**Background**

We are a start-up spun out of a muscle-culture laboratory. Partner laboratories want to see our cultured human muscle do recognisable work, and to study it while it does. They need a small robotic hand, moved by living muscle, that works submerged in a tank of culture medium. The first units should reach them this year. We expect to build five a year.

**Goals**

- Four fingers and a thumb, each moved on its own.
- Each finger bends at least 120° in all, the thumb at least 80°, within one 0.6 s burst of stimulation.
- Each opens by itself when the signal stops.
- A straight fingertip pushes along a pipette tip that weighs 0.05 g in the medium.
- Stimulating one finger leaves its neighbours still.
- A spent muscle can be changed under the medium, with tweezers and without adhesive.

**Constraints**

- Muscle comes as strips, cast 30 × 4 × 1.5 mm. Each pulls 1 mN (1.25 mN at best) at 1.5 V/mm and shortens 4 mm unloaded, at up to 10 mm/s. Thicker tissue starves. The laboratory can grow 45 strips per hand.
- At most one burst every 2 s.
- The stimulator has five isolated channels of 30 V and 0.5 A, with pulses on for a tenth of each burst. Its socket has ten poles in two rows at 4.2 mm pitch.
- Free tank floor: 200 × 75 mm. Medium no deeper than 45 mm.
- The tank may not be drilled, and the hand comes out for cleaning.
- Mass up to 100 g, without tank and medium.
- Nothing that touches the medium may harm living cells.
- We have a prototype shop with milling, turning, laser cutting, sheet bending, silicone casting, and filament, powder and resin printers. Suppliers cover castings, mouldings, springs, glass, wire, film and tube.

# The design

## What a few millinewtons can do

Forty-five strips over five fingers would allow nine each. I use eight, forty in all, and keep five spare. Eight strips pull 8 mN, 10 mN at best, over 4 mm. If the pull fades evenly to nothing at 4 mm, little is left at the end of a stroke. Friction, weight and stiff joints are therefore the real loads; strength is not. A 10 mN pull on a tendon of 1 × 0.005 mm parylene film gives 2 MPa.

| Choice | Options | What settles it |
|---|---|---|
| Eight strips | flat row; **rolled block** | At 2.5 mm pitch a flat row is 20 mm wide. With 10 mm for its bearings, three abreast need 90 mm; the tank gives 75. The block is 9.5 mm square |
| Five muscles | one row; **two ahead, three behind** | Each needs a 20 mm cross rod, so one row takes 100 mm |
| Joints | printed flexure; **pinned hinge** | A flexure 0.1 thick, 1 wide and 1 mm long, at 2,000 MPa, needs 140 µN·m for 48°. The tendon gives 8 mN × 1.2 mm = 9.6 µN·m |
| Opening | second muscle; spring; **air in the finger** | Second muscles make 80 strips. A spring pulls hardest where the muscle is weakest; the moment of lift falls as the finger curls |
| Moving muscle end | rail; **float** | Without a float and its bracket it weighs about 1.2 mN in the medium. On a rail, friction of 0.3 takes 0.4 mN of the 1.6 mN left at the stops |
| Forearm | filled to the floor; **3 mm plate** | Filling adds 83 × 44 × 9 mm = 33 cm³, about 39 g, and breaks the mass limit |

## Fingers that spend 3.2 mm

The fingers are tubes of 3.8 mm with 0.6 mm walls. Each has three hinges; the thumb has two. The tendon runs 1.2 mm below the pivots.

The bevelled tube ends are the stops: 48°, 60° and 32°, or 140° in all. Curling closes the gaps on the palm side, so the tendon travels 2 × 1.2 × (tan 24° + tan 30° + tan 16°) = 3.1 mm, or 3.4 mm along the tunnel's floor. I take 3.2 mm. The thumb bends 48° + 50° = 98° for 2.2 mm.

Each pivot is a pin pressed into the moving tongue, running in two ears. At 8 mN, a mean radius of 0.46 mm and friction of 0.3, it loses 1.1 of the 9.6 µN·m.

## Air that opens the hand

Each phalanx has a sealed air cell above the flooded tendon tunnel. The cell drains through a cone after printing, and a bonded plug shuts it. The cap shuts the tip's cell. I estimate that holding the fingers down asks 0.3 to 1.7 mN of their tendons.

An upright thumb hinge would get no moment from lift, so the thumb's hinges lean 20°. It then curls slightly down, and about a third of the lift acts on it (sin 20° = 0.34).

## Holding living tissue without glue

Each strip grows through the loops of two small anchors. Their pegs push into flat plates joined by a creased film. The sheet is rolled round a core that keeps the pegs in, and a rod pushed through locks the roll.

At the fixed end the rod lies in a ring holder that slides 4 mm back on its rail to take up slack. A squeezed sponge pad holds it there. At the moving end a hanger hooks onto the rod and takes the tendon. Its heel rests on the block when the tendon is slack.

The floats draw 2.3 to 3.5 mm. Four bracket heights let all five bundles hang level at one liquid level, 38.5 mm. The middle fingertip, on its extension stops, reaches 37.3 mm before pin play.

## One field for each muscle

At 1.5 V/mm, 30 V sets the electrodes 20 mm apart. They stand diagonally, 16 mm along and 12 mm across the bundle. At an estimated 0.3 A, a channel averages 30 × 0.3 × 0.1 × 0.3 = 0.27 W.

Glass walls stand on both sides of each bundle. With full take-up and full stroke together, the moving rod still clears them by 1.2 mm.

## Making five sets a year

Five sets justify no mould. Milling cannot reach into the air cells, and powder is hard to clear from them. Resin printing gives tight thin walls and lets the cells drain. Holes that need a fit are printed 0.02 mm small, then drilled or reamed. The culture laboratory seals every print with 2 µm of parylene C.

| Pieces | Material | Process |
|---|---|---|
| Hand substrate (palm, forearm, five stations) | resin | printed in one piece, electrode seats drilled |
| Roots, phalanges | resin | printed, ears drilled, tongues reamed |
| Caps, cell plugs, anchors, push rest | resin | printed |
| Holder core and plates | resin | printed, reamed |
| Hangers, ring holders, float brackets | resin | printed |
| Hinge pins | acrylic | turned |
| Locking rods | acetal | turned, for a press fit |
| Holder ribbons | PET film, 0.025 mm | cut, creased warm |
| Floats; friction pads | styrene foam; silicone sponge | cut |
| Lead seals | silicone tube | cut to length |

Bought in: muscle strips, 1 mm slide glass, 1 mm gold wire, parylene film, AWG 26 leads in silicone sleeves, and a keyed ten-pole plug.

## Dry work first, living work last

1. Bed glass and electrodes in the substrate. Wind each lead round its electrode, bond it with conductive adhesive, and slip on a silicone-filled seal. The leads arch out of the tank and are taped to its rim.
2. Pin the fingers link by link, and plug each air cell before the next link covers it. Draw each tendon through on a 0.3 mm capillary. Cap the fingers and push them into keyed sockets. Silicone holds caps and roots, and peels off for service.
3. Slide on the ring holders. Bond the floats to their brackets, and the holder cores and plates to their flat films. Cure, wash and sterilise.
4. Peg the grown strips to the flat sheets, roll these and push in the rods. Under the medium, lay in the bundles, hook on the hangers and clip on the floats.

To change a muscle, unclip the float, unhook the hanger and lift the bundle out. Double-sided silicone tape holds the foot to the tank floor.

For the push, slide the loose rest in from the front, below the straight fingers, until it stands under the thumb's tip. Lay the pipette tip on it and stimulate the thumb alone. Take the rest out before any other finger curls.

## Check against the brief

- **Each finger on its own:** met by layout, with one bundle, one tendon and one channel for each.
- **Bend, 120° and 80°:** to be tested. The stops allow 140° and 98°. A finger that starts 0.3 mm past straight has 8 × (1 − 3.04/4) = 1.9 mN left at 120°. Pin friction takes 0.2 mN of it, which leaves 1.7 mN. Lift asks that much only while the middle finger is straight, and less as it curls; I estimate that it may end about 2° short of its stops. Friction of the tendon in its tunnel comes on top and is to be worked out before release; if 120° is then missed, the finger's air cells must shrink.
- **Within 0.6 s:** to be tested. From 0.3 mm past straight to the stops, 3.5 mm at 10 mm/s takes 0.35 s, before drag.
- **Opens by itself:** to be tested. The thumb is the weak spot, with an estimated 0.2 µN·m when curled, or 0.17 mN at its tendon. The pull that draws out a relaxed bundle must be measured first; if it is more, the thumb needs larger air cells or more lean.
- **Pushes 0.05 g:** to be tested, with the thumb. It swings nearly level, and after lift and pin friction it gives (9.6 − 0.3 − 1.1) µN·m / 16 mm = 0.51 mN when straight, against a weight of 0.49 mN. The four fingers miss this target: when straight they push down, the middle one with (9.6 − 2.0 − 1.1) µN·m / 24 mm = 0.27 mN, and they push along only as they curl. No finger reaches the tank floor, so the pipette tip lies on a loose rest, 17 mm high, with its top 1 mm under the straight thumb. The push is to be tested on it before release. The thumb dips as it curls and strikes the rest after 1 mm / tan 20° = 2.7 mm, so a burst pushes the pipette tip no further than that, and the rest is taken out afterwards. The joints of the four fingers must be redesigned before release too, unless the thumb alone is enough for you. To be worked out is a joint that swings a straight finger level and gives its tip 0.49 mN, within the 4 mm that a muscle shortens. The model doesn't have such joints; its four fingers have those described here.
- **Neighbours stay still:** to be tested. The glass ends 0.5 to 3.5 mm below the surface and is open at both ends, so some field leaks. How much reaches the next bundles is to be worked out; if it stirs them, the walls must be longer or taller.
- **Muscle changed without adhesive:** met by layout, since cradles, hooks and a clip hold it. The change under the medium with tweezers is still to be tried. The bracket's resin clip bends at each change, and its life is to be tested.
- **Strips, 45:** met, 40. Each is 1.3 mm thick as grown, with 0.2 mm of medium between the closest ends; whether that feeds all eight is to be tested.
- **30 V, 0.5 A:** voltage met at 30 V; the current is to be measured. The stimulator must be set to one burst in 2 s at most.
- **Socket:** met, ten poles at 4.2 mm.
- **Floor, 200 × 75 mm:** met, 181.7 × 64 mm at full take-up.
- **Medium, 45 mm:** met, 38.5 mm. The level must be kept, because it sets the height of every bundle.
- **Mass, 100 g:** estimated at 92 g with the push rest, to be weighed.
- **No drilling, removable:** the tape needs no hole and peels off, but its hold in the medium isn't shown. The hand overhangs its foot and does not stand without it, so the peeling load is to be worked out and the tape tried wet before release.
- **Harmless to cells:** to be tested with all that touches the medium, silicone, foam and tape included, and with the pulses running.
- **First units this year:** not shown; the finger joints and the open tests need dates first.

design.py (build123d, millimetres) builds the pieces and their assembly, and ends with product, the parts list, where each made piece names the folder of its shop programs. Its other words: bodies: what moves as one, the first standing still; joins: how the copies of a body hold; joints: a tree, each at 0 in the pose drawn; stops: copies that meet at the end of a range; couples: gears, screws, belts and cables; springs: their two ends; cables: drawn only; order: each copy with the way it comes from, and how far; show: about six seconds of the product at work; stands: false if it is held, hung or bolted down; mounted: what a wall, door or bench holds; beside: lies by the product; yearly: how many are made in a year; spec: the ratings, loads, sizes and flows of such a product; drives: what moves each axis; tools: tool points with their payload. Part 1 of 2:

FILE: design.py
"""Biohybrid hand: five tendon fingers, each curled by a rolled bundle of eight cultured muscle strips."""
import math
from typing import NamedTuple

from build123d import *

# x runs from the straight middle fingertip to the foot, the thumb is at -y, z = 0 is the tank floor.

LOW = (Align.CENTER, Align.CENTER, Align.MIN)
HIGH = (Align.CENTER, Align.CENTER, Align.MAX)
WALL = 0.6  # thinnest resin wall
SLIP = 0.3  # play of a printed seat, sliding or bonded
DRILLED_PLAY = 0.1  # of a wire in a drilled hole
DRILL_STOCK = 0.02  # drilled and reamed holes are printed so much smaller
PRESS = 0.015  # a pin, peg or rod is so much larger than the hole that grips it
GLUE_LINE = 0.05
LEAD_IN, SMALL_LEAD_IN = 0.3, 0.15
# Every print is washed and fully cured, and the culture laboratory then seals it all over with parylene C, so that no bare resin
# meets the medium. The coat is left out of the sizes
PARYLENE_UM = 2

# Fingers
FINGER_D = 3.8
BORE_D = FINGER_D - 2 * WALL
# The pivots are turned pins. Each is pressed into its tongue up to its head and runs in both ears, with no glue
TONGUE_HOLE_D, FAR_EAR_D, NEAR_EAR_D = 0.8, 0.9, 1.1
HEAD_PLAY = 0.07
PIN_D, PIN_HEAD_D, PIN_L = TONGUE_HOLE_D + PRESS, NEAR_EAR_D - HEAD_PLAY, 3.7
EAR_R, TONGUE_R, KNUCKLE_R = 1.15, 1.1, 1.35  # of the ears, the tongue between them, and the room that they turn in
FORK_W, TONGUE_W = 1.7, 1.3
GUIDE_Z, TENDON_Z = -0.9, -1.2  # roof of the tendon's tunnel, and the tendon, from the pivots
PARTITION = 0.4  # floor and end walls of an air cell, which the tube holds all round
CELL_Z = GUIDE_Z + PARTITION
MOUTH_D, MOUTH_NECK_D, MOUTH_Z = 1.6, 1.2, (CELL_Z + BORE_D / 2) / 2  # the cell drains through this cone, and is then plugged
THUMB_LEAN = 20
TIP_L, CAP_L, CAP_D = 7, 2, 4
SPIGOT_L = 1
KEY = 2  # square key under each root
BASE_STOP, MIDDLE_STOP, TIP_STOP, THUMB_STOP = 48, 60, 32, 50  # the outer joints close first, which leaves the rest of the pull to the base joint
PAST_STRAIGHT = {"base": 10, "middle": 6, "tip": 4}
# Tendon drawn from straight to the stops, and let out as a finger floats past straight. A free muscle shortens by 4
FINGER_STROKE, THUMB_STROKE, LET_OUT = 3.2, 2.2, 0.3
FINGER_GAIN = [stop / FINGER_STROKE for stop in (BASE_STOP, MIDDLE_STOP, TIP_STOP)]  # degrees for 1 mm of tendon
THUMB_GAIN = [stop / THUMB_STROKE for stop in (BASE_STOP, THUMB_STOP)]
# Bevels of a tube's end, on the palm side and on the back
BASE_END, MIDDLE_END, TIP_END = ((stop / 2, past / 2) for stop, past in zip((BASE_STOP, MIDDLE_STOP, TIP_STOP), PAST_STRAIGHT.values()))
THUMB_END = (THUMB_STOP - TIP_END[0], TIP_END[1])

# Muscle bundle
FIELD = 1.5  # V/mm: the volts between two gold wires like these over their distance, which is how the muscle is rated
RATED_PULL, PEAK_PULL, PULL_SPEED = 0.008, 0.01, 10  # N and mm/s, at that field
TISSUE_L = 30
STRIP_END, STRIP_WAIST = (2.3, 1.3), (1.7, 0.9)  # as grown; cast 4 x 1.5
STRIP_GRIP, STRIP_NECK = 2.4, 7
BLOCK, BLOCK_L, PLATE_T = 9.5, 8, 1
FOLD_R = 0.3  # leaves 0.47 between the segments of the flat sheet
CORE_BACK, CORE_W, CORE_DEPTH = 2.4, 4.6, 4.8
RIBBON_W, RIBBON_T = 2, 0.025
ANCHOR_L, ANCHOR_W, ANCHOR_T, PEG_D = 5, 2, 1, 1  # the peg is a push fit in its plate, and in the closed roll the core keeps it there
LOOP_L, LOOP_W = 2, 1.8  # the loop is as thick as the thinnest wall
ROD_D, ROD_L, ROD_X = 1.2, 20, 2.5
# The rod is stepped, and a push fit in both plates. It is turned from acetal, since a print does not hold that fit
NEAR_HOLE_D, FAR_HOLE_D = 1.5, 1.3
COLLAR_D, COLLAR_T = 2.2, 0.6  # it is pushed in up to this collar
# Plates in the order of rolling: their turn about the bundle, and their anchors
PLATES = {"bottom": (0, [0.75]), "far": (90, [-1.25, 1.25]), "top": (180, [-1.5, 1]), "near": (270, [-2.5, 0, 2.5])}
WRAPPED = BLOCK / 2 + RIBBON_T

# Hanger, float and ring holder
YOKE_W, YOKE_GAP = 15, BLOCK + 2 * SLIP
HOOK_R, CRADLE_R = 1.5, 2.2  # round the rod: on the hanger, on the ring holder
CRADLES_W, CRADLE_FOOT = 14, 8.5
HOOK_LEAN = 20  # the slots lean, so that the pull seats the rod
HANGER_L, HANGER_T, HANGER_BAR = 6.5, 1.4, 1.2
HEEL_T, HEEL_DROP, HEEL_GAP = 0.8, 3.5, 0.5  # the gap to the block lets the hooks go over the rod
EYE_L, EYE_W, EYE_WALL = 2, 3.4, 0.8
FLOAT_L, FLOAT_W, FLOAT_T, FLOAT_R = 10, 7, 4, 0.6
LIQUID_Z = 38.5  # level of the medium, which covers the middle fingertip on its extension stops
CLIP_T, CLIP_W, CLIP_REACH = 0.8, 5, 2.7
CLIP_PINCH, CLIP_BEAD = 0.03, 0.35  # the bead at the jaw's tip stands so much closer than the plate is thick
BARB, BARB_ROOM = 0.5, 0.2  # two barbs ride over the plate, and drop behind it with so much room
RING_FROM, RING_TO, RING_WALL = -6.5, ROD_X + CRADLE_R, 1.2
TAKE_UP = 4  # how far the ring holder can be drawn back
PAD, PAD_T, PAD_R, PAD_SQUEEZE = 6, 2, 0.5, 0.6  # friction pad of silicone sponge
TRACK_W, TRACK_DEPTH = PAD + 2 * SLIP, 0.3  # it runs in a track under the tail, whose end stops the take-up
TRACK_RAMP = TRACK_DEPTH + PAD_SQUEEZE + LEAD_IN

# Stations; x from the middle of the fixed block
FRONT_X, REAR_X = 113.5, 173
FRONT_Y, REAR_Y = 11, 21.5
FRONT_DRAFT = 2.5  # of both front floats, which share one bracket
RAIL_DROP, RAIL_T, RAIL_W = 5.5, 4, 7.4
RAIL_FROM = {FRONT_X: -49.5, REAR_X: -45}
PEDESTAL_TO, TAIL_TO, TAIL_W = -10, 7, 9.5
PAD_X, PAD_Z = RING_FROM + RING_WALL + PAD / 2, TRACK_DEPTH + PAD_SQUEEZE - PAD_T - RAIL_DROP - RAIL_T
WING_FROM, WING_TO, WING_W = -36, -7.5, 19.4
# The walls are cut from 26 x 1 microscope slides to ISO 8037
GLASS_L, GLASS_T, GLASS_LOW, GLASS_TALL = 26, 1, 18, 24
# Walls and forward electrode stand behind the moving block and its rod, with the full take-up and the full stroke together
GLASS_X, GLASS_Y, GLASS_SEAT = -18.5, 8.3, 3
ELECTRODE_D, ELECTRODE_L, ELECTRODE_X, ELECTRODE_Y = 1, 10, (-25.5, -9.5), 6
ELECTRODE_GAP = math.hypot(ELECTRODE_X[1] - ELECTRODE_X[0], 2 * ELECTRODE_Y)
BOSS_D, BOSS_H, ELECTRODE_SEAT, SEAT_D = 2.8, 2.5, 2, ELECTRODE_D + DRILLED_PLAY
SEAL_D, SEAL_BORE, SEAL_L, SEAL_LAP = 3, 1.2, 6, 2  # it slips over the finished joint of electrode and lead, and is filled with silicone
SLEEVE_D, WIRE_D = 3, 1.2

# Palm
BACK_Z, BACK_Y, BACK_R = 33, -2, 54  # the back of the hand is one arch
SHELL, KNUCKLE_SHELL = 1.2, 3
CHANNEL_W, KNUCKLE_OUT = 6, 1.3
KEEL_NOSE, KEEL_HEEL = 2.9, [(41.5, 22.1), (44.5, 18.5)]
BULKHEAD_X, WRIST_X, WRIST_FAR, TUNNEL_WALL = 46, 56, 22, 0.8
NOTCH_AT, NOTCH_R = (58.5, 20), (6, 2.3)  # rounded notch through both sides of the wrist
TENDON_WAY_D = 3
MOUNT_R = 3.3
MOUNT_CUT = [(52, -26.5), (58, -23.3)]  # the thumb mount ends on a slant
ROOF_FOOT, ROOF_T = (-24.5, 22.6), 1.6
SEAM_W, SEAM_DEPTH = 0.6, 0.5  # between the back of the hand and the thumb's roof
WEB_X, WEB_R, WEB_Z = 36.5, 14, (22.1, 26.8)
GUSSET_W = 2.8  # from the front of the thumb mount to the web

# Forearm
ARM_T = 3
ARM_TOP = [(38, 23), (45, 20.3), (52, 18.6), (59, 17.9), (66, 19), (74, 18.6), (86, 16.9), (103, 13.2), (124, 7.9), (143, 4.5)]
WRIST_RISE = {52: 0.6, 59: 1.4, 66: 0.4}  # the plate swells at the wrist, and the notch runs across it as a trough
ARM_EDGE = [(WRIST_X, WRIST_FAR), (64, 19), (75, 17.4), (90, 18.8), (106, 22), (127, 26.6), (143, 29.5)]
LENGTH, FOOT_W = 180, 64
FOOT_X, FOOT_T = ARM_TOP[-1]

# Plug for the stimulator, outside the tank: Mini-Fit Jr., two rows of five poles
PLUG_X, PLUG_PITCH, PLUG_H, PLUG_NOSE, PLUG_WELL = 210, 4.2, 19.6, 9, 6
PLUG_WALL, LATCH_W, LATCH_T = 0.6, 4, 1

# Push rest, a loose bench for the pipette tip. It stands under the straight thumb for the push only, and is drawn set aside by the plug
REST_L, REST_W, REST_T, REST_Y = 40, 20, 1.5, -40
REST_GAP = 1  # from its top to the straight thumb


class Finger(NamedTuple):
    base: tuple  # base joint
    root: float  # length in the palm
    links: tuple  # joint to joint
    station: tuple  # middle of the fixed block
    side: int  # side of the forward electrode
    draft: float  # how deep its float lies under block and bracket
    pulled: float


FINGERS = {
    "thumb": Finger((41, -23, 20), 11, (9,), (REAR_X, -REAR_Y, 19.5), -1, 3.5, 2),
    "index": Finger((26.5, -11, 28.5), 15, (10, 5.5), (FRONT_X, -FRONT_Y, 27), 1, FRONT_DRAFT, 0),
    "middle": Finger((24, 0, 30), 15, (10.5, 6.5), (REAR_X, 0, 28.5), 1, 2.3, 2.7),
    "ring": Finger((26.5, 10, 27.5), 15, (9, 5.5), (FRONT_X, FRONT_Y, 27), -1, FRONT_DRAFT, 2.7),
    "little": Finger((31.5, 20, 24.5), 13, (8.5, 5), (REAR_X, REAR_Y, 22.5), -1, 3.1, 2.3),
}
THUMB, INDEX, MIDDLE, RING, LITTLE = FINGERS.values()
ALL = list(FINGERS.values())
PALM_NEAR, PALM_FAR = INDEX.base[1] - CHANNEL_W / 2, LITTLE.base[1] + CHANNEL_W / 2


def gains(f):
    return THUMB_GAIN if f is THUMB else FINGER_GAIN


def stroke(f):
    return THUMB_STROKE if f is THUMB else FINGER_STROKE


def root_place(f):
    """At the base joint: the finger points to -x and curls to -z. The thumb lies on its side."""
    return Pos(f.base) * Rot(90 - THUMB_LEAN if f is THUMB else 0, 0, 0)


def key_turn(f):
    """The thumb's key lies level, toward the palm."""
    return Rot(THUMB_LEAN if f is THUMB else 0, 0, 0)


def span(x0, x1, width, z0, z1, y=0, mode=Mode.ADD):
    """A block between two x and two z, centred on y."""
    with Locations(((x0 + x1) / 2, y, (z0 + z1) / 2)):
        Box(abs(x1 - x0), width, abs(z1 - z0), mode=mode)


# Hand substrate

def arch(radius, start=0):
    with BuildPart() as barrel:
        with BuildSketch(Plane.YZ.offset(start)):
            with Locations((BACK_Y, BACK_Z - BACK_R)):
                Circle(radius)
        extrude(amount=LENGTH)
    return barrel.part


def back_height(y):
    return BACK_Z - BACK_R + math.sqrt(BACK_R**2 - (y - BACK_Y) ** 2)


def wrist_notch():
    with BuildPart() as room:
        with BuildSketch(Plane.XZ):
            with Locations(NOTCH_AT):
                Ellipse(*NOTCH_R)
        extrude(amount=FOOT_W / 2, both=True)
    return room.part


def palm():
    half = CHANNEL_W / 2
    index_x, middle_x, ring_x, little_x = (f.base[0] + KNUCKLE_OUT for f in (INDEX, MIDDLE, RING, LITTLE))
    step, notch = index_x - middle_x, little_x - ring_x
    ring_far = RING.base[1] + half
    with BuildPart() as hand:
        # A channel under each finger, on a keel that deepens toward the wrist
        for f in (INDEX, MIDDLE, RING, LITTLE):
            x, y, z = f.base
            heel = KEEL_HEEL if z - KEEL_NOSE > KEEL_HEEL[0][1] else KEEL_HEEL[1:]
            with BuildSketch(Plane.XZ.offset(-y)):
                Polygon((x + KNUCKLE_OUT, BACK_Z), (x + KNUCKLE_OUT, z - KEEL_NOSE), *heel, (BULKHEAD_X, heel[-1][1]), (BULKHEAD_X, BACK_Z), align=None)
            extrude(amount=half, both=True)
        # Bulkhead, and the far wall of the wrist tunnel
        with BuildSketch(Plane.XY.offset(ARM_TOP[2][1] - SHELL)):
            Polygon((BULKHEAD_X - SHELL, PALM_NEAR), (BULKHEAD_X, PALM_NEAR), (BULKHEAD_X, PALM_FAR - TUNNEL_WALL), (WRIST_X, WRIST_FAR - TUNNEL_WALL),
                    (WRIST_X, WRIST_FAR), (BULKHEAD_X, PALM_FAR), (BULKHEAD_X - SHELL, PALM_FAR), align=None)
        extrude(amount=BACK_Z)
        add(arch(BACK_R - SHELL / 2), mode=Mode.INTERSECT)
        # Back of the hand, scalloped between the knuckles
        with BuildPart():
            with BuildSketch():
                with BuildLine():
                    Polyline((index_x, -half - step), (index_x, PALM_NEAR), (WRIST_X, PALM_NEAR), (WRIST_X, WRIST_FAR),
                             (BULKHEAD_X, PALM_FAR), (little_x, PALM_FAR), (little_x, ring_far + notch))
                    RadiusArc((little_x, ring_far + notch), (ring_x, ring_far), notch)
                    Line((ring_x, ring_far), (ring_x, half + step))
                    RadiusArc((ring_x, half + step), (middle_x, half), step)
                    Line((middle_x, half), (middle_x, -half))
                    RadiusArc((middle_x, -half), (index_x, -half - step), step)
                make_face()
            extrude(amount=BACK_Z + 1, dir=(0, 0, 1))
            add(arch(BACK_R), mode=Mode.INTERSECT)
            add(arch(BACK_R - KNUCKLE_SHELL), mode=Mode.SUBTRACT)
            add(arch(BACK_R - SHELL, BULKHEAD_X), mode=Mode.SUBTRACT)
    return hand.part


def thumb_mount():
    x, y, z = THUMB.base
    front, inner, eave = x + KNUCKLE_OUT, y + MOUNT_R, back_height(PALM_NEAR)
    rear = MOUNT_CUT[1][0]
    with BuildPart() as mount:
        # Roof from the back of the hand down to the mount
        with BuildSketch(Plane.YZ.offset(front)):
            Polygon((PALM_NEAR, eave), ROOF_FOOT, (ROOF_FOOT[0] + ROOF_T, ROOF_FOOT[1]), (PALM_NEAR, eave - ROOF_T), align=None)
        extrude(amount=rear - front, dir=(1, 0, 0))
        with BuildSketch():
            Polygon((front, PALM_NEAR), (BULKHEAD_X, inner), (BULKHEAD_X, y - MOUNT_R), (front, y - MOUNT_R), align=None)
        extrude(amount=BACK_Z, dir=(0, 0, 1), mode=Mode.SUBTRACT)
        # Mount: round outside, square toward the palm
        with BuildSketch(Plane.YZ.offset(front)):
            with Locations((y, z)):
                Circle(MOUNT_R)
                Rectangle(MOUNT_R, 2 * MOUNT_R, align=(Align.MIN, Align.CENTER))
        extrude(amount=rear - front)
        # Web between thumb and index finger
        with BuildPart():
            with BuildSketch(Plane.XY.offset(WEB_Z[0])):
                with BuildLine():
                    RadiusArc((WEB_X, PALM_NEAR), (BULKHEAD_X, inner - WALL), WEB_R)
                    Polyline((BULKHEAD_X, inner - WALL), (BULKHEAD_X + SHELL, inner - WALL), (BULKHEAD_X + SHELL, PALM_NEAR + WALL), (WEB_X, PALM_NEAR + WALL), (WEB_X, PALM_NEAR))
                make_face()
            extrude(amount=WEB_Z[1] - WEB_Z[0], dir=(0, 0, 1))
            split(bisect_by=Plane((0, PALM_NEAR, WEB_Z[1]), z_dir=(0, -1, 2)), keep=Keep.BOTTOM)
        with BuildSketch(Plane.XY.offset(WEB_Z[0])):
            Polygon((front, inner), (front, y), (BULKHEAD_X, y), (BULKHEAD_X, inner + GUSSET_W), align=None)
        extrude(amount=z + MOUNT_R - WEB_Z[0], dir=(0, 0, 1))
        with BuildSketch():
            Polygon(*MOUNT_CUT, (WRIST_X, PALM_NEAR), (rear + 1, PALM_NEAR), (rear + 1, MOUNT_CUT[0][1]), align=None)
        extrude(amount=BACK_Z, dir=(0, 0, 1), mode=Mode.SUBTRACT)
    return mount.part


def forearm():
    nose_x, nose_z = ARM_TOP[0]
    under = [(nose_x, nose_z - SHELL), *((x, z - ARM_T) for x, z in ARM_TOP[1:])]
    near = [(x, -y) for x, y in ARM_EDGE]
    with BuildPart() as arm:
        with BuildSketch(Plane.XZ):
            with BuildLine():
                Spline([(x, z + WRIST_RISE.get(x, 0)) for x, z in ARM_TOP])
                Spline(under)
                Line(ARM_TOP[0], under[0])
                Line(ARM_TOP[-1], under[-1])
            make_face()
        extrude(amount=FOOT_W / 2, both=True)
        # Waisted plan; the front edge leaves room for the thumb
        with BuildSketch():
            with BuildLine():
                Spline(ARM_EDGE)
                Spline(near)
                Line(ARM_EDGE[-1], near[-1])
                Polyline(ARM_EDGE[0], (BULKHEAD_X, PALM_FAR), (nose_x, PALM_FAR), (nose_x, -CHANNEL_W / 2), (BULKHEAD_X - SHELL, INDEX.base[1] + CHANNEL_W / 2),
                         (BULKHEAD_X - SHELL, -WRIST_FAR), near[0])
            make_face()
        extrude(amount=BACK_Z, dir=(0, 0, 1), mode=Mode.INTERSECT)
        span(FOOT_X, LENGTH, FOOT_W, 0, FOOT_T)
    return arm.part


def electrode_seats(f):
    """The foot of each electrode: diagonally across the bundle."""
    x, y, z = f.station
    return [Vector(x + dx, y + way * f.side * ELECTRODE_Y, z - RAIL_DROP + BOSS_H - ELECTRODE_SEAT) for dx, way in zip(ELECTRODE_X, (1, -1))]


def glass_seats(f):
    x, y, z = f.station
    return [Vector(x + GLASS_X, y + way * GLASS_Y, z - RAIL_DROP - GLASS_SEAT) for way in (-1, 1)]


def stations():
    with BuildPart() as frames:
        for f in ALL:
            x, y, z = f.station
            top = z - RAIL_DROP
            span(x + RAIL_FROM[x], x + PEDESTAL_TO, RAIL_W, 1, top, y)
            span(x + WING_FROM, x + WING_TO, WING_W, top - RAIL_T, top, y)
            # The ring holder slides on this tail
            with BuildPart() as tail:
                span(x + WING_TO, x + TAIL_TO, TAIL_W, top - RAIL_T, top, y)
                chamfer(tail.faces().sort_by(Axis.X)[-1].edges(), WALL)
                # The pad comes in over a ramp, and springs into its track
                span(x + WING_TO, x + PAD_X + PAD / 2 + TAKE_UP, TRACK_W, top - RAIL_T, top - RAIL_T + TRACK_DEPTH, y, Mode.SUBTRACT)
                with BuildSketch(Plane.XZ.offset(-y)):
                    with Locations((x + TAIL_TO, top - RAIL_T)):
                        Polygon((0, 0), (0, TRACK_RAMP), (-TRACK_RAMP, 0), align=None)
                extrude(amount=TRACK_W / 2, both=True, mode=Mode.SUBTRACT)
            with Locations([(p.X, p.Y, top) for p in electrode_seats(f)]):
                Cylinder(BOSS_D / 2, BOSS_H, align=LOW)
        # The pedestals end inside the sloping plate
        with BuildSketch(Plane.XZ):
            Polygon(*((x, z - ARM_T / 2) for x, z in ARM_TOP), (FOOT_X, 0), (ARM_TOP[0][0], 0), align=None)
        extrude(amount=FOOT_W / 2, both=True, mode=Mode.SUBTRACT)
    return frames.part


def socket(f):
    """Seat of a finger root, with its keyway and the tendon way behind it."""
    seat_r = (FINGER_D + SLIP) / 2
    end, way_r = (MOUNT_CUT[1][0] if f is THUMB else BULKHEAD_X) - f.base[0] + LEAD_IN, TENDON_WAY_D / 2
    with BuildPart() as room:
        with BuildSketch():
            Polygon((KNUCKLE_OUT, 0), (end, 0), (end, way_r), (f.root, way_r), (f.root, seat_r), (KNUCKLE_OUT + LEAD_IN, seat_r),
                    (KNUCKLE_OUT, seat_r + LEAD_IN), align=None)
        revolve(axis=Axis.X)
        span(0, f.root, KEY + SLIP, -FINGER_D / 2 - KEY - SLIP, 0)
    return room.part


def glass_slot():
    with BuildPart() as room:
        for z, flare in ((0, 0), (GLASS_SEAT - LEAD_IN, 0), (GLASS_SEAT, LEAD_IN)):
            with BuildSketch(Plane.XY.offset(z)):
                Rectangle(GLASS_L + SLIP + flare, GLASS_T + SLIP + flare)
        loft(ruled=True)
    return room.part


def make_hand_substrate():
    with BuildPart() as substrate:
        add(palm())
        add(thumb_mount())
        add(forearm())
        add(wrist_notch(), mode=Mode.SUBTRACT)
        span(BULKHEAD_X, WRIST_X + SHELL, SEAM_W, back_height(PALM_NEAR) - SEAM_DEPTH, BACK_Z, PALM_NEAR, Mode.SUBTRACT)
        add(stations())
        for f in ALL:
            with Locations(root_place(f) * key_turn(f)):
                add(socket(f), mode=Mode.SUBTRACT)
            with Locations(glass_seats(f)):
                add(glass_slot(), mode=Mode.SUBTRACT)
            with Locations([p + (0, 0, ELECTRODE_SEAT) for p in electrode_seats(f)]):
                CounterSinkHole((SEAT_D - DRILL_STOCK) / 2, SEAT_D / 2 + SMALL_LEAD_IN, ELECTRODE_SEAT, 90)
    return substrate.part


# Fingers. Each link has its rear pivot at the origin and points to -x. The tendon's tunnel and the knuckles run flooded.

def tube(front, rear, front_end, rear_end, filled):
    """The bevels of two ends meet as the stops of their joint. Over the tendon's tunnel, the bore is filled that far from the rear."""
    r = FINGER_D / 2
    with BuildPart() as link:
        with BuildSketch(Plane.YZ.offset(front)):
            Circle(r)
            Circle(BORE_D / 2, mode=Mode.SUBTRACT)
        extrude(amount=rear - front)
        with BuildSketch(Plane.YZ.offset(rear)):
            Circle(BORE_D / 2)
            split(bisect_by=Plane.XZ.offset(-GUIDE_Z), keep=Keep.BOTTOM)
        extrude(amount=-filled)
        for x, inward, end in ((front, 1, front_end), (rear, -1, rear_end)):
            for angle, z in zip(end, (-FINGER_D, FINGER_D)):
                with BuildSketch(Plane.XZ):
                    Polygon((x, 0), (x, z), (x + inward * FINGER_D * math.tan(math.radians(angle)), z), align=None)
                extrude(amount=r, both=True, mode=Mode.SUBTRACT)
    return link.part


def air_cell(front):
    with BuildPart() as cell:
        with BuildSketch(Plane.YZ.offset(front)):
            Circle(BORE_D / 2)
            split(bisect_by=Plane.XZ.offset(-CELL_Z), keep=Keep.BOTTOM)
        extrude(amount=-front)
        Cylinder(KNUCKLE_R + PARTITION, FINGER_D, rotation=(90, 0, 0), mode=Mode.SUBTRACT)
    return cell.part


def cell_mouth(play=0):
    """A cone through the cell's front wall, from x = 0 to +x."""
    with BuildPart() as cone:
        Cone((MOUTH_D - play) / 2, (MOUTH_NECK_D - play) / 2, WALL, rotation=(0, 90, 0), align=LOW)
    return cone.part


def mouth_place(length):
    return Pos(KNUCKLE_R - length, 0, MOUTH_Z)


def fork():
    """Two ears that the hinge pin runs in."""
    with BuildPart() as ears:
        Cylinder(EAR_R, FINGER_D + 1, rotation=(90, 0, 0))
        Cylinder(FINGER_D / 2, FINGER_D, rotation=(0, 90, 0), mode=Mode.INTERSECT)
        Box(FINGER_D, FORK_W, FINGER_D, mode=Mode.SUBTRACT)
    return ears.part


def fork_holes():
    with BuildPart() as holes:
        for d, way in ((NEAR_EAR_D, 90), (FAR_EAR_D, -90)):
            Cylinder((d - DRILL_STOCK) / 2, FINGER_D, rotation=(way, 0, 0), align=LOW)
    return holes.part


def tongue():
    """A slice of a ball, so that it clears the bore that it turns in and leads into the fork."""
    with BuildPart() as eye:
        Sphere(TONGUE_R, rotation=(90, 0, 0))
        Box(FINGER_D, TONGUE_W, FINGER_D, mode=Mode.INTERSECT)
        # The tunnel's roof runs on under it as a flat, so that the 0.3 threading capillary passes the straight finger
        split(bisect_by=Plane.XY.offset(GUIDE_Z))
        span(-KNUCKLE_R - PARTITION / 2, -WALL, TONGUE_W, -WALL, WALL)
        Cylinder((TONGUE_HOLE_D - DRILL_STOCK) / 2, FINGER_D, rotation=(90, 0, 0), mode=Mode.SUBTRACT)
    return eye.part


def phalanx(length, rear_end, front_end=()):
    """With a front end it has a fork, and a plug shuts its cell; without, the cap does."""
    filled = length - KNUCKLE_R if front_end else length
    with BuildPart() as link:
        add(tube(-length, 0, front_end, rear_end, filled))
        Cylinder(KNUCKLE_R, FINGER_D + 1, rotation=(90, 0, 0), mode=Mode.SUBTRACT)
        add(tongue())
        add(air_cell(PARTITION - filled if front_end else -length), mode=Mode.SUBTRACT)
        if front_end:
            with Locations(mouth_place(length)):
                add(cell_mouth(), mode=Mode.SUBTRACT)
            with Locations((-length, 0, 0)):
                add(fork())
                add(fork_holes(), mode=Mode.SUBTRACT)
    return link.part


def root(f):
    with BuildPart() as link:
        add(tube(0, f.root, BASE_END, (), KNUCKLE_R + WALL))
        chamfer(link.faces().sort_by(Axis.X)[-1].outer_wire().edges(), SMALL_LEAD_IN)
        add(fork())
        add(fork_holes(), mode=Mode.SUBTRACT)
        with Locations(key_turn(f)):
            span(f.root - KEY - LEAD_IN, f.root - LEAD_IN, KEY, -FINGER_D / 2 - KEY, -BORE_D / 2 - SMALL_LEAD_IN)
    return link.part


def proximal(f):
    return phalanx(f.links[0], BASE_END, THUMB_END if f is THUMB else MIDDLE_END)


def intermediate(f):
    return phalanx(f.links[1], MIDDLE_END, TIP_END)


def make_finger_root():
    return root(MIDDLE)


def make_little_root():
    return root(LITTLE)


def make_thumb_root():
    return root(THUMB)


def make_thumb_proximal_phalanx():
    return proximal(THUMB)


def make_index_proximal_phalanx():
    return proximal(INDEX)


def make_middle_proximal_phalanx():
    return proximal(MIDDLE)


def make_ring_proximal_phalanx():
    return proximal(RING)


def make_little_proximal_phalanx():
    return proximal(LITTLE)


def make_second_phalanx():
    return intermediate(INDEX)


def make_long_second_phalanx():
    return intermediate(MIDDLE)


def make_short_second_phalanx():
    return intermediate(LITTLE)


def make_tip_phalanx():
    return phalanx(TIP_L - CAP_L, TIP_END)


def make_cell_plug():
    return cell_mouth(GLUE_LINE)


def make_fingertip_cap():
    r, bore_r, spigot_r, floor = CAP_D / 2, BORE_D / 2, (BORE_D - SLIP) / 2, CELL_Z + SLIP / 2
    with BuildPart() as cap:
        with BuildSketch():
            with BuildLine():
                RadiusArc((-CAP_L, 0), (0, r), r)
                Polyline((0, r), (0, 0), (-CAP_L, 0))
            make_face()
        revolve(axis=Axis.X)
        # The air cell runs on into the dome. The face below it shuts the tunnel, and the tendon's end is bonded there
        with BuildPart(mode=Mode.SUBTRACT):
            Sphere(bore_r)
            split(bisect_by=Plane.XY.offset(floor))
        # A web across the hollow stands out as the spigot, and a fin on it centres the cap
        with BuildSketch(Plane.XY.offset(floor)):
            Polygon((-bore_r, -spigot_r), (SPIGOT_L - LEAD_IN, -spigot_r), (SPIGOT_L, LEAD_IN - spigot_r), (SPIGOT_L, spigot_r - LEAD_IN),
                    (SPIGOT_L - LEAD_IN, spigot_r), (-bore_r, spigot_r), align=None)
        extrude(amount=PARTITION)
        with BuildSketch(Plane.XZ):
            Polygon((0, 0), (SPIGOT_L, 0), (LEAD_IN, spigot_r), (0, spigot_r), align=None)
        extrude(amount=PARTITION / 2, both=True)
    return cap.part


def make_hinge_pin():
    with BuildPart() as pin:
        Cylinder(PIN_D / 2, PIN_L)
        with Locations((0, 0, TONGUE_W / 2)):
            Cylinder(PIN_HEAD_D / 2, (PIN_L - TONGUE_W) / 2, align=LOW)
        ends = pin.edges().filter_by(GeomType.CIRCLE).sort_by(Axis.Z)
        chamfer([ends[0], ends[-1]], SMALL_LEAD_IN)
    return pin.part


# Anchor holder. Each segment lies with its outer face on z = 0; both ends of a bundle use the same five.

def segment(y0, y1, mitres, pegs=(), rod_hole=0):
    """A plate from y0 to y1, mitred at the edges where the sheet folds."""
    def edge(y, way, mitred):
        if mitred:
            return [(y + way * FOLD_R, 0), (y + way * FOLD_R, FOLD_R), (y + way * PLATE_T, PLATE_T)]
        return [(y, 0), (y, PLATE_T)]

    with BuildPart() as plate:
        with BuildSketch(Plane.YZ):
            Polygon(*edge(y1, -1, mitres[1]), *edge(y0, 1, mitres[0])[::-1], align=None)
        extrude(amount=BLOCK_L / 2, both=True)
        for y in pegs:
            with Locations((0, y, PLATE_T)):
                Hole((PEG_D - DRILL_STOCK) / 2, PLATE_T)
        if rod_hole:
            with Locations((-ROD_X, 0, PLATE_T), (ROD_X, 0, PLATE_T)):
                Hole((rod_hole - DRILL_STOCK) / 2, PLATE_T)
    return plate.part


def make_holder_core():
    with BuildPart() as core:
        add(segment(-CORE_W / 2, BLOCK / 2, (False, True), rod_hole=NEAR_HOLE_D))
        # The channel takes the glass stick that the sheet is rolled on, and keeps the anchors on their pegs
        for way in (-1, 1):
            span(-BLOCK_L / 2, BLOCK_L / 2, PLATE_T, PLATE_T, CORE_DEPTH, way * (CORE_W - PLATE_T) / 2)
    return core.part


def make_holder_bottom_plate():
    return segment(-CORE_BACK, BLOCK / 2, (True, True), PLATES["bottom"][1])


def make_holder_far_plate():
    return segment(-BLOCK / 2, BLOCK / 2, (True, True), PLATES["far"][1], FAR_HOLE_D)


def make_holder_top_plate():
    return segment(-BLOCK / 2, BLOCK / 2, (True, True), PLATES["top"][1])


def make_holder_near_plate():
    return segment(-BLOCK / 2, BLOCK / 2, (True, False), PLATES["near"][1], NEAR_HOLE_D)


RIBBON_PATH = [(-CORE_BACK, 0), (-CORE_BACK, -BLOCK / 2), (BLOCK / 2, -BLOCK / 2), (BLOCK / 2, BLOCK / 2), (-BLOCK / 2, BLOCK / 2), (-BLOCK / 2, PLATE_T - BLOCK / 2)]


def make_holder_ribbon():
    with BuildPart() as ribbon:
        with BuildSketch(Plane.YZ):
            with BuildLine():
                FilletPolyline(*RIBBON_PATH, radius=FOLD_R)
                offset(amount=RIBBON_T, side=Side.RIGHT)
            make_face()
        extrude(amount=RIBBON_W / 2, both=True)
    return ribbon.part


def anchor_loop():
    """The eye that the tissue grows through, from x = 0 to +x."""
    with BuildPart() as loop:
        with BuildSketch():
            Ellipse(LOOP_L, LOOP_W / 2)
            Ellipse(LOOP_L - WALL, LOOP_W / 2 - WALL, mode=Mode.SUBTRACT)
            split(bisect_by=Plane.YZ)
        extrude(amount=WALL / 2, both=True)
    return loop.part


def make_anchor():
    with BuildPart() as anchor:
        span(BLOCK_L / 2 - ANCHOR_L, BLOCK_L / 2, ANCHOR_W, 0, ANCHOR_T)
        Cylinder((PEG_D + PRESS) / 2, PLATE_T, align=HIGH)
        chamfer(anchor.edges().sort_by(Axis.Z)[0], SMALL_LEAD_IN)
        with Locations((BLOCK_L / 2, 0, ANCHOR_T / 2)):
            add(anchor_loop())
    return anchor.part


def strip(f):
    """Living tissue, cast round the loops of two anchors. It thickens as it shortens."""
    length = TISSUE_L - f.pulled
    waist = [s * math.sqrt(TISSUE_L / length) for s in STRIP_WAIST]
    rows = [(0, STRIP_END), (STRIP_GRIP, STRIP_END), (STRIP_NECK, waist)]
    with BuildPart() as tissue:
        for x, (w, t) in rows + [(length - x, size) for x, size in rows[::-1]]:
            with BuildSketch(Plane.YZ.offset(x)):
                SlotOverall(w, t)
        loft(ruled=True)
        with Locations(Pos(), Pos(length, 0, 0) * Rot(0, 0, 180)):
            add(anchor_loop(), mode=Mode.SUBTRACT)
    return tissue.part


def make_relaxed_muscle_strip():
    return strip(INDEX)


def make_contracted_muscle_strip():
    return strip(MIDDLE)


def make_shortened_muscle_strip():
    return strip(LITTLE)


def make_thumb_muscle_strip():
    return strip(THUMB)


def make_locking_rod():
    """Its two seats grip the near and the far plate of the roll over the last millimetre of the push."""
    end, face, r = ROD_L / 2, BLOCK / 2, ROD_D / 2
    near_r, far_r, collar_r = (NEAR_HOLE_D + PRESS) / 2, (FAR_HOLE_D + PRESS) / 2, COLLAR_D / 2
    with BuildPart() as rod:
        with BuildSketch(Plane.XZ):
            Polygon((0, -end), (r - LEAD_IN, -end), (r, LEAD_IN - end), (r, -face - LEAD_IN), (far_r, -face), (far_r, face - PLATE_T - LEAD_IN),
                    (near_r, face - PLATE_T), (near_r, face), (collar_r, face), (collar_r, face + COLLAR_T), (r, face + COLLAR_T),
                    (r, end - LEAD_IN), (r - LEAD_IN, end), (0, end), align=None)
        revolve(axis=Axis.Z)
    return rod.part


# Hanger, ring holder and float

def rod_slot(d, opening):
    """A round of d at the origin lies in its closed end; it opens at that angle from +x."""
    with BuildSketch() as slot:
        with PolarLocations((YOKE_W - d) / 2, 1, opening):
            SlotOverall(YOKE_W, d + SLIP)
    return slot.sketch


def make_hanger():
    with BuildPart() as hanger:
        with BuildSketch(Plane.XZ):
            Rectangle(HANGER_L, HANGER_T, align=(Align.MAX, Align.CENTER))
            Circle(HOOK_R)
            add(rod_slot(ROD_D, 270 - HOOK_LEAN), mode=Mode.SUBTRACT)
        extrude(amount=YOKE_W / 2, both=True)
        span(HANGER_BAR - HANGER_L, HOOK_R, YOKE_GAP, -HOOK_R, HOOK_R, mode=Mode.SUBTRACT)
        # Room for the rod's collar
        span(-HOOK_R, HOOK_R, YOKE_GAP, -HOOK_R, HOOK_R, -COLLAR_T, mode=Mode.SUBTRACT)
        # The heel comes to rest on the edge of the far plate, so that the hanger's weight does not hang on a slack tendon
        heel = ROD_X - BLOCK_L / 2 - HEEL_GAP
        span(heel - HEEL_T, heel, 2 * PLATE_T, -HEEL_DROP, HANGER_T / 2, BLOCK / 2)
        # The tendon is looped through this eye
        with BuildSketch():
            with Locations((-HANGER_L, 0)):
                Rectangle(EYE_L, EYE_W, align=(Align.MAX, Align.CENTER))
                Rectangle(EYE_L - EYE_WALL, EYE_W - 2 * EYE_WALL, align=(Align.MAX, Align.CENTER), mode=Mode.SUBTRACT)
        extrude(amount=HANGER_T / 2, both=True)
    return hanger.part


def make_ring_holder():
    """Slides on the tail of its station, to take up the tendon's slack, and is held there by the pad in its floor."""
    floor, ring_w = PAD_Z - WALL, TAIL_W + SLIP + 2 * RING_WALL
    with BuildPart() as holder:
        # Two cradles for the rod, which widen to their feet and run down the sides of the ring
        with BuildSketch(Plane.XZ):
            Polygon((ROD_X - CRADLE_R, 0), (RING_TO - CRADLE_FOOT, -WRAPPED), (RING_TO - CRADLE_FOOT, floor), (RING_TO, floor), (RING_TO, 0), align=None)
            with Locations((ROD_X, 0)):
                Circle(CRADLE_R)
                add(rod_slot(ROD_D, 90 - HOOK_LEAN), mode=Mode.SUBTRACT)
        extrude(amount=CRADLES_W / 2, both=True)
        split(bisect_by=Plane.XY.offset(CRADLE_R - WALL), keep=Keep.BOTTOM)
        with BuildSketch(Plane.YZ):
            Polygon((CRADLES_W / 2, -RAIL_DROP), (ring_w / 2, floor), (CRADLES_W / 2, floor), align=None)
            mirror(about=Plane.YZ)
        extrude(amount=RING_TO, both=True, mode=Mode.SUBTRACT)
        span(RING_FROM, RING_TO, YOKE_GAP, -WRAPPED, CRADLE_R, mode=Mode.SUBTRACT)
        # Room for the rod's collar
        with BuildSketch(Plane.XZ.offset(YOKE_GAP / 2)):
            with Locations((ROD_X, 0)):
                add(rod_slot(COLLAR_D, 90 - HOOK_LEAN))
        extrude(amount=COLLAR_T, mode=Mode.SUBTRACT)
        span(RING_FROM, RING_TO, ring_w, floor, -WRAPPED)
        span(RING_FROM, RING_TO, TAIL_W + SLIP, -RAIL_DROP - RAIL_T - SLIP, -RAIL_DROP, mode=Mode.SUBTRACT)
        with Locations((PAD_X, 0, PAD_Z)):
            Box(PAD + SLIP, PAD + SLIP, PAD_T, align=LOW, mode=Mode.SUBTRACT)
    return holder.part


def make_friction_pad():
    with BuildPart() as pad:
        with BuildSketch():
            RectangleRounded(PAD, PAD, PAD_R)
        extrude(amount=PAD_T)
    return pad.part


def float_seat(f):
    """Height of the float's underside over the bundle's axis."""
    return LIQUID_Z - f.draft - f.station[2]


def float_bracket(f):
    """Clips onto the top plate of the moving block, with no glue; its height sets the depth of the bundle.
    It is solid, so that it carries no air under the liquid."""
    top, front, rear, seat = float_seat(f), -BLOCK_L / 2, BLOCK_L / 2, BLOCK / 2
    jaw, tip, bead, catch = seat - PLATE_T - SLIP, front + CLIP_REACH, seat - PLATE_T + CLIP_PINCH, rear + BARB_ROOM
    with BuildPart() as bracket:
        span(front - CLIP_T, rear, FLOAT_W, seat, top)
        # Relief over the ribbon
        span(-RIBBON_W / 2 - SLIP, RIBBON_W / 2 + SLIP, FLOAT_W, seat, seat + SMALL_LEAD_IN, mode=Mode.SUBTRACT)
        # The spring jaw under the plate takes the float's lift, and holds the barbs down behind the plate
        span(front - WALL, front, CLIP_W, jaw - WALL, seat)
        with BuildSketch(Plane.XZ):
            Polygon((front, jaw - WALL), (tip, jaw - WALL), (tip, jaw), (tip - CLIP_BEAD, bead), (tip - 2 * CLIP_BEAD, bead), (tip - 2 * CLIP_BEAD, jaw), (front, jaw), align=None)
        extrude(amount=CLIP_W / 2, both=True)
        # The rear end is lifted over the barbs to take the bracket off
        with BuildSketch(Plane.XZ.offset(-FLOAT_W / 2), Plane.XZ.offset(FLOAT_W / 2 - CLIP_T)):
            Polygon((rear, seat), (catch, seat), (catch, seat - BARB), (catch + CLIP_T, seat + SMALL_LEAD_IN), (catch + CLIP_T, seat + PLATE_T),
                    (rear, seat + PLATE_T), align=None)
        extrude(amount=CLIP_T, dir=(0, -1, 0))
    return bracket.part


def make_front_float_bracket():
    return float_bracket(INDEX)


def make_middle_float_bracket():
    return float_bracket(MIDDLE)


def make_thumb_float_bracket():
    return float_bracket(THUMB)


def make_little_float_bracket():
    return float_bracket(LITTLE)


def make_float():
    with BuildPart() as board:
        with BuildSketch():
            RectangleRounded(FLOAT_L, FLOAT_W, FLOAT_R)
        extrude(amount=FLOAT_T)
    return board.part


# Glass, electrodes and plug

def glass(height):
    with BuildPart() as pane:
        Box(GLASS_L, GLASS_T, height, align=LOW)
        chamfer(pane.edges().filter_by(Axis.Y), LEAD_IN)
    return pane.part


def make_glass_wall():
    return glass(GLASS_LOW)


def make_tall_glass_wall():
    return glass(GLASS_TALL)


def make_electrode():
    with BuildPart() as wire:
        Cylinder(ELECTRODE_D / 2, ELECTRODE_L, align=LOW)
    return wire.part


def make_lead_seal():
    with BuildPart() as seal:
        with BuildSketch():
            Circle(SEAL_D / 2)
            Circle(SEAL_BORE / 2, mode=Mode.SUBTRACT)
        extrude(amount=SEAL_L)
    return seal.part


def make_plug():
    side = PLUG_PITCH + PLUG_WALL
    with BuildPart() as plug:
        span(-side, side, 5 * PLUG_PITCH + 2 * PLUG_WALL, PLUG_NOSE, PLUG_H)
        with GridLocations(PLUG_PITCH, PLUG_PITCH, 2, 5):
            Box(PLUG_PITCH - PLUG_WALL, PLUG_PITCH - PLUG_WALL, PLUG_NOSE, align=LOW)
        # The latch keys it
        span(side, side + 2 * LATCH_T, LATCH_W, PLUG_NOSE + LATCH_T, PLUG_NOSE + LATCH_W)
        span(side + LATCH_T, side + 2 * LATCH_T, LATCH_W, LATCH_W, PLUG_H - LATCH_T)
        with Locations((0, 0, PLUG_H)), GridLocations(PLUG_PITCH, PLUG_PITCH, 2, 5):
            Hole((SLEEVE_D + SLIP) / 2, PLUG_WELL)
    return plug.part


def make_push_rest():
    """Open at both ends, so that it holds no air under the liquid."""
    top = THUMB.base[2] - CAP_D / 2 - REST_GAP
    with BuildPart() as rest:
        span(-REST_W / 2, REST_W / 2, REST_L, 0, top)
        span(-REST_W / 2, REST_W / 2, REST_L - 2 * REST_T, 0, top - REST_T, mode=Mode.SUBTRACT)
    return rest.part


# Places

def link_places(f):
    """Each phalanx at its rear pivot, curled as far as the muscle has pulled."""
    at, places = root_place(f), []
    for gain, length in zip(gains(f), (*f.links, 0)):
        at = at * Rot(0, -gain * f.pulled, 0)
        places.append(at)
        at = at * Pos(-length, 0, 0)
    return places


def moving_block(f):
    return Pos(f.station) * Pos(f.pulled - TISSUE_L - BLOCK_L, 0, 0)


def blocks(f):
    return [Pos(f.station), moving_block(f)]


def plate_place(name):
    return Rot(PLATES[name][0], 0, 0) * Pos(0, 0, -BLOCK / 2)


PEGS = [plate_place(name) * Pos(0, y, PLATE_T) for name, (_, pegs) in PLATES.items() for y in pegs]


def strip_places(f):
    return [moving_block(f) * peg * Pos(BLOCK_L / 2, 0, ANCHOR_T / 2) for peg in PEGS]


def anchor_places(f):
    return [Pos(f.station) * peg * Rot(0, 0, 180) for peg in PEGS] + [moving_block(f) * peg for peg in PEGS]


def rod_places(f):
    return [Pos(f.station) * Pos(ROD_X, 0, 0), moving_block(f) * Pos(-ROD_X, 0, 0)]

ALL_BLOCKS = [at for f in ALL for at in blocks(f)]
ACROSS = Rot(90, 0, 0)

if __name__ == "__main__":
    finger_root, second, tip, cap, pin = make_finger_root(), make_second_phalanx(), make_tip_phalanx(), make_fingertip_cap(), make_hinge_pin()
    core, bottom, far, top, near = make_holder_core(), make_holder_bottom_plate(), make_holder_far_plate(), make_holder_top_plate(), make_holder_near_plate()
    ribbon, anchor, rod, hanger, ring_holder = make_holder_ribbon(), make_anchor(), make_locking_rod(), make_hanger(), make_ring_holder()
    relaxed, contracted, shortened = make_relaxed_muscle_strip(), make_contracted_muscle_strip(), make_shortened_muscle_strip()
    front_bracket, buoy, wall, tall_wall = make_front_float_bracket(), make_float(), make_glass_wall(), make_tall_glass_wall()
    thumb_strip, pad, electrode, seal, cell_plug = make_thumb_muscle_strip(), make_friction_pad(), make_electrode(), make_lead_seal(), make_cell_plug()
    assembly = Compound(children=[
        Location() * make_hand_substrate(),  # Hand substrate-1
        root_place(THUMB) * make_thumb_root(),  # Thumb root-1
        *[root_place(f) * finger_root for f in (INDEX, MIDDLE, RING)],  # Finger root
        root_place(LITTLE) * make_little_root(),  # Little root-1
        link_places(THUMB)[0] * make_thumb_proximal_phalanx(),  # Thumb proximal phalanx-1
        link_places(INDEX)[0] * make_index_proximal_phalanx(),  # Index proximal phalanx-1
        link_places(MIDDLE)[0] * make_middle_proximal_phalanx(),  # Middle proximal phalanx-1
        link_places(RING)[0] * make_ring_proximal_phalanx(),  # Ring proximal phalanx-1
        link_places(LITTLE)[0] * make_little_proximal_phalanx(),  # Little proximal phalanx-1
        *[link_places(f)[1] * second for f in (INDEX, RING)],  # Second phalanx
        link_places(MIDDLE)[1] * make_long_second_phalanx(),  # Long second phalanx-1
        link_places(LITTLE)[1] * make_short_second_phalanx(),  # Short second phalanx-1
        *[link_places(f)[-1] * tip for f in ALL],  # Tip phalanx
        *[link_places(f)[-1] * Pos(CAP_L - TIP_L, 0, 0) * cap for f in ALL],  # Fingertip cap
        *[at * mouth_place(length) * cell_plug for f in ALL for at, length in zip(link_places(f), f.links)],  # Cell plug
        *[at * ACROSS * pin for f in ALL for at in link_places(f)],  # Hinge pin
        *[at * Rot(PLATES["near"][0], 0, 0) * Pos(0, 0, -CORE_BACK) * core for at in ALL_BLOCKS],  # Holder core
        *[at * plate_place("bottom") * bottom for at in ALL_BLOCKS],  # Holder bottom plate
        *[at * plate_place("far") * far for at in ALL_BLOCKS],  # Holder far plate
        *[at * plate_place("top") * top for at in ALL_BLOCKS],  # Holder top plate
        *[at * plate_place("near") * near for at in ALL_BLOCKS],  # Holder near plate
        *[at * ribbon for at in ALL_BLOCKS],  # Holder ribbon
        *[at * anchor for f in ALL for at in anchor_places(f)],  # Anchor
        *[at * thumb_strip for at in strip_places(THUMB)],  # Thumb muscle strip
        *[at * shortened for at in strip_places(LITTLE)],  # Shortened muscle strip
        *[at * relaxed for at in strip_places(INDEX)],  # Relaxed muscle strip
        *[at * contracted for f in (MIDDLE, RING) for at in strip_places(f)],  # Contracted muscle strip
        *[at * ACROSS * rod for f in ALL for at in rod_places(f)],  # Locking rod
        *[rod_places(f)[1] * hanger for f in ALL],  # Hanger
        *[Pos(f.station) * ring_holder for f in ALL],  # Ring holder
        *[Pos(f.station) * Pos(PAD_X, 0, PAD_Z) * pad for f in ALL],  # Friction pad
        moving_block(THUMB) * make_thumb_float_bracket(),  # Thumb float bracket-1
        *[moving_block(f) * front_bracket for f in (INDEX, RING)],  # Front float bracket
        moving_block(MIDDLE) * make_middle_float_bracket(),  # Middle float bracket-1
        moving_block(LITTLE) * make_little_float_bracket(),  # Little float bracket-1
        *[moving_block(f) * Pos((BLOCK_L - FLOAT_L) / 2, 0, float_seat(f)) * buoy for f in ALL],  # Float
        *[Pos(p) * wall for f in (INDEX, MIDDLE, RING) for p in glass_seats(f)],  # Glass wall
        *[Pos(p) * tall_wall for f in (THUMB, LITTLE) for p in glass_seats(f)],  # Tall glass wall
        *[Pos(p) * electrode for f in ALL for p in electrode_seats(f)],  # Electrode
        *[Pos(p) * Pos(0, 0, ELECTRODE_L - SEAL_LAP) * seal for f in ALL for p in electrode_seats(f)],  # Lead seal
        Pos(PLUG_X, 0, 0) * make_plug(),  # Plug-1
        Pos(PLUG_X, REST_Y, 0) * make_push_rest(),  # Push rest-1
    ])


# Bodies, joints and order of assembly

BASE = "Hand substrate-1"
OWN = {  # root, phalanges and float bracket of each finger, then its set of strips and its pair of walls
    "thumb": ("Thumb root-1", ["Thumb proximal phalanx-1"], "Thumb float bracket-1", ("Thumb muscle strip", 0), ("Tall glass wall", 0)),
    "index": ("Finger root-1", ["Index proximal phalanx-1", "Second phalanx-1"], "Front float bracket-1", ("Relaxed muscle strip", 0), ("Glass wall", 0)),
    "middle": ("Finger root-2", ["Middle proximal phalanx-1", "Long second phalanx-1"], "Middle float bracket-1", ("Contracted muscle strip", 0), ("Glass wall", 1)),
    "ring": ("Finger root-3", ["Ring proximal phalanx-1", "Second phalanx-2"], "Front float bracket-2", ("Contracted muscle strip", 1), ("Glass wall", 2)),
    "little": ("Little root-1", ["Little proximal phalanx-1", "Short second phalanx-1"], "Little float bracket-1", ("Shortened muscle strip", 0), ("Tall glass wall", 1)),
}
ARCHES = {  # the way of the forward and of the rear lead, from the liquid to the plug
    "thumb": ([(151.5, -27.5, 39), (168, -27, 52), (188, -21, 54), (207, -11.5, 43)], [(166.5, -15, 37), (176, -14, 45), (191, -12, 45), (204.5, -9, 35)]),
    "index": ([(89, -5.2, 42.5), (96, -9, 52), (111, -24.5, 61), (125, -37.5, 65), (158, -47, 69), (192, -31, 66), (209, -9, 50)],
              [(106, -17, 42.5), (113.5, -17, 49.5), (127.5, -20.5, 55), (155, -29, 62), (183, -22, 62), (202, -7, 48)]),
    "middle": ([(150, 7, 48), (163, 6, 62), (185, 3, 66), (207, 0.5, 51)], [(165.5, -5.2, 45), (176, -3, 54), (191, -1, 53), (204.5, 0, 40)]),
    "ring": ([(88.5, 5, 41), (94, 6.5, 51), (111, 10.5, 69), (148, 14, 80), (185, 11, 76), (208, 5.5, 54)],
             [(104.3, 17, 42), (108.5, 21.5, 58), (130, 26, 70), (163, 22, 72), (190, 11, 62), (204.5, 5, 43)]),
    "little": ([(149.3, 16, 41), (161, 18, 55), (184, 19, 58), (207, 11.5, 45)], [(166.3, 27, 40), (177, 24, 48), (192, 17, 47), (204.5, 10, 36)]),
}
UP = [0, 0, 1]
UNCRADLE, UNHOOK = (Rot(0, HOOK_LEAN, 0) * Pos(0, 0, lift) for lift in (2 * CRADLE_R, ROD_D))


def copies(piece, batch, count):
    return [f"{piece}-{batch * count + i + 1}" for i in range(count)]


def point(at, x=0, y=0, z=0):
    return [round(v, 3) for v in (at * Pos(x, y, z)).position]


def heading(at, x=0, y=0, z=0):
    return [round(a - b, 3) for a, b in zip(point(at, x, y, z), point(at))]


def put(copy, way, travel):
    return {"put": copy if isinstance(copy, list) else [copy], "from": way, "travel": travel}


def lead(seat, arch_points, well):
    """A red wire in a silicone sleeve. Its bared strands are wound round the top of the electrode and bonded
    with conductive adhesive; the seal then goes over that lap."""
    spots = [seat + (0, 0, ELECTRODE_L - SEAL_LAP + SEAL_L), *map(Vector, arch_points), well]
    legs = [(b - a).normalized() for a, b in zip(spots, spots[1:])]
    ways = [Vector(UP), *((a + b).normalized() for a, b in zip(legs, legs[1:])), -Vector(UP)]
    through = [["frame", [round(v, 2) for v in spot], [round(v, 3) for v in way]] for spot, way in zip(spots, ways)]
    start, end = ["frame", point(Pos(seat), z=ELECTRODE_L - SEAL_LAP), UP], ["frame", point(Pos(well), z=-PLUG_WELL), [0, 0, -1]]
    return [{"d": WIRE_D, "finish": "#c22845 plastic", "through": [start, *through, end]}, {"d": SLEEVE_D, "finish": "clear", "through": through}]


bodies, joins, joints, stops, couples, springs, drives, tools, tendons, leads = {"frame": [BASE]}, [], [], [], [], [], [], [], [], []
fitting_steps, finger_steps, ring_steps, float_steps, muscle_steps = [], [], [], [], []
pins = iter(copies("Hinge pin", 0, sum(len(gains(f)) for f in ALL)))
cell_plugs = iter(copies("Cell plug", 0, sum(len(f.links) for f in ALL)))
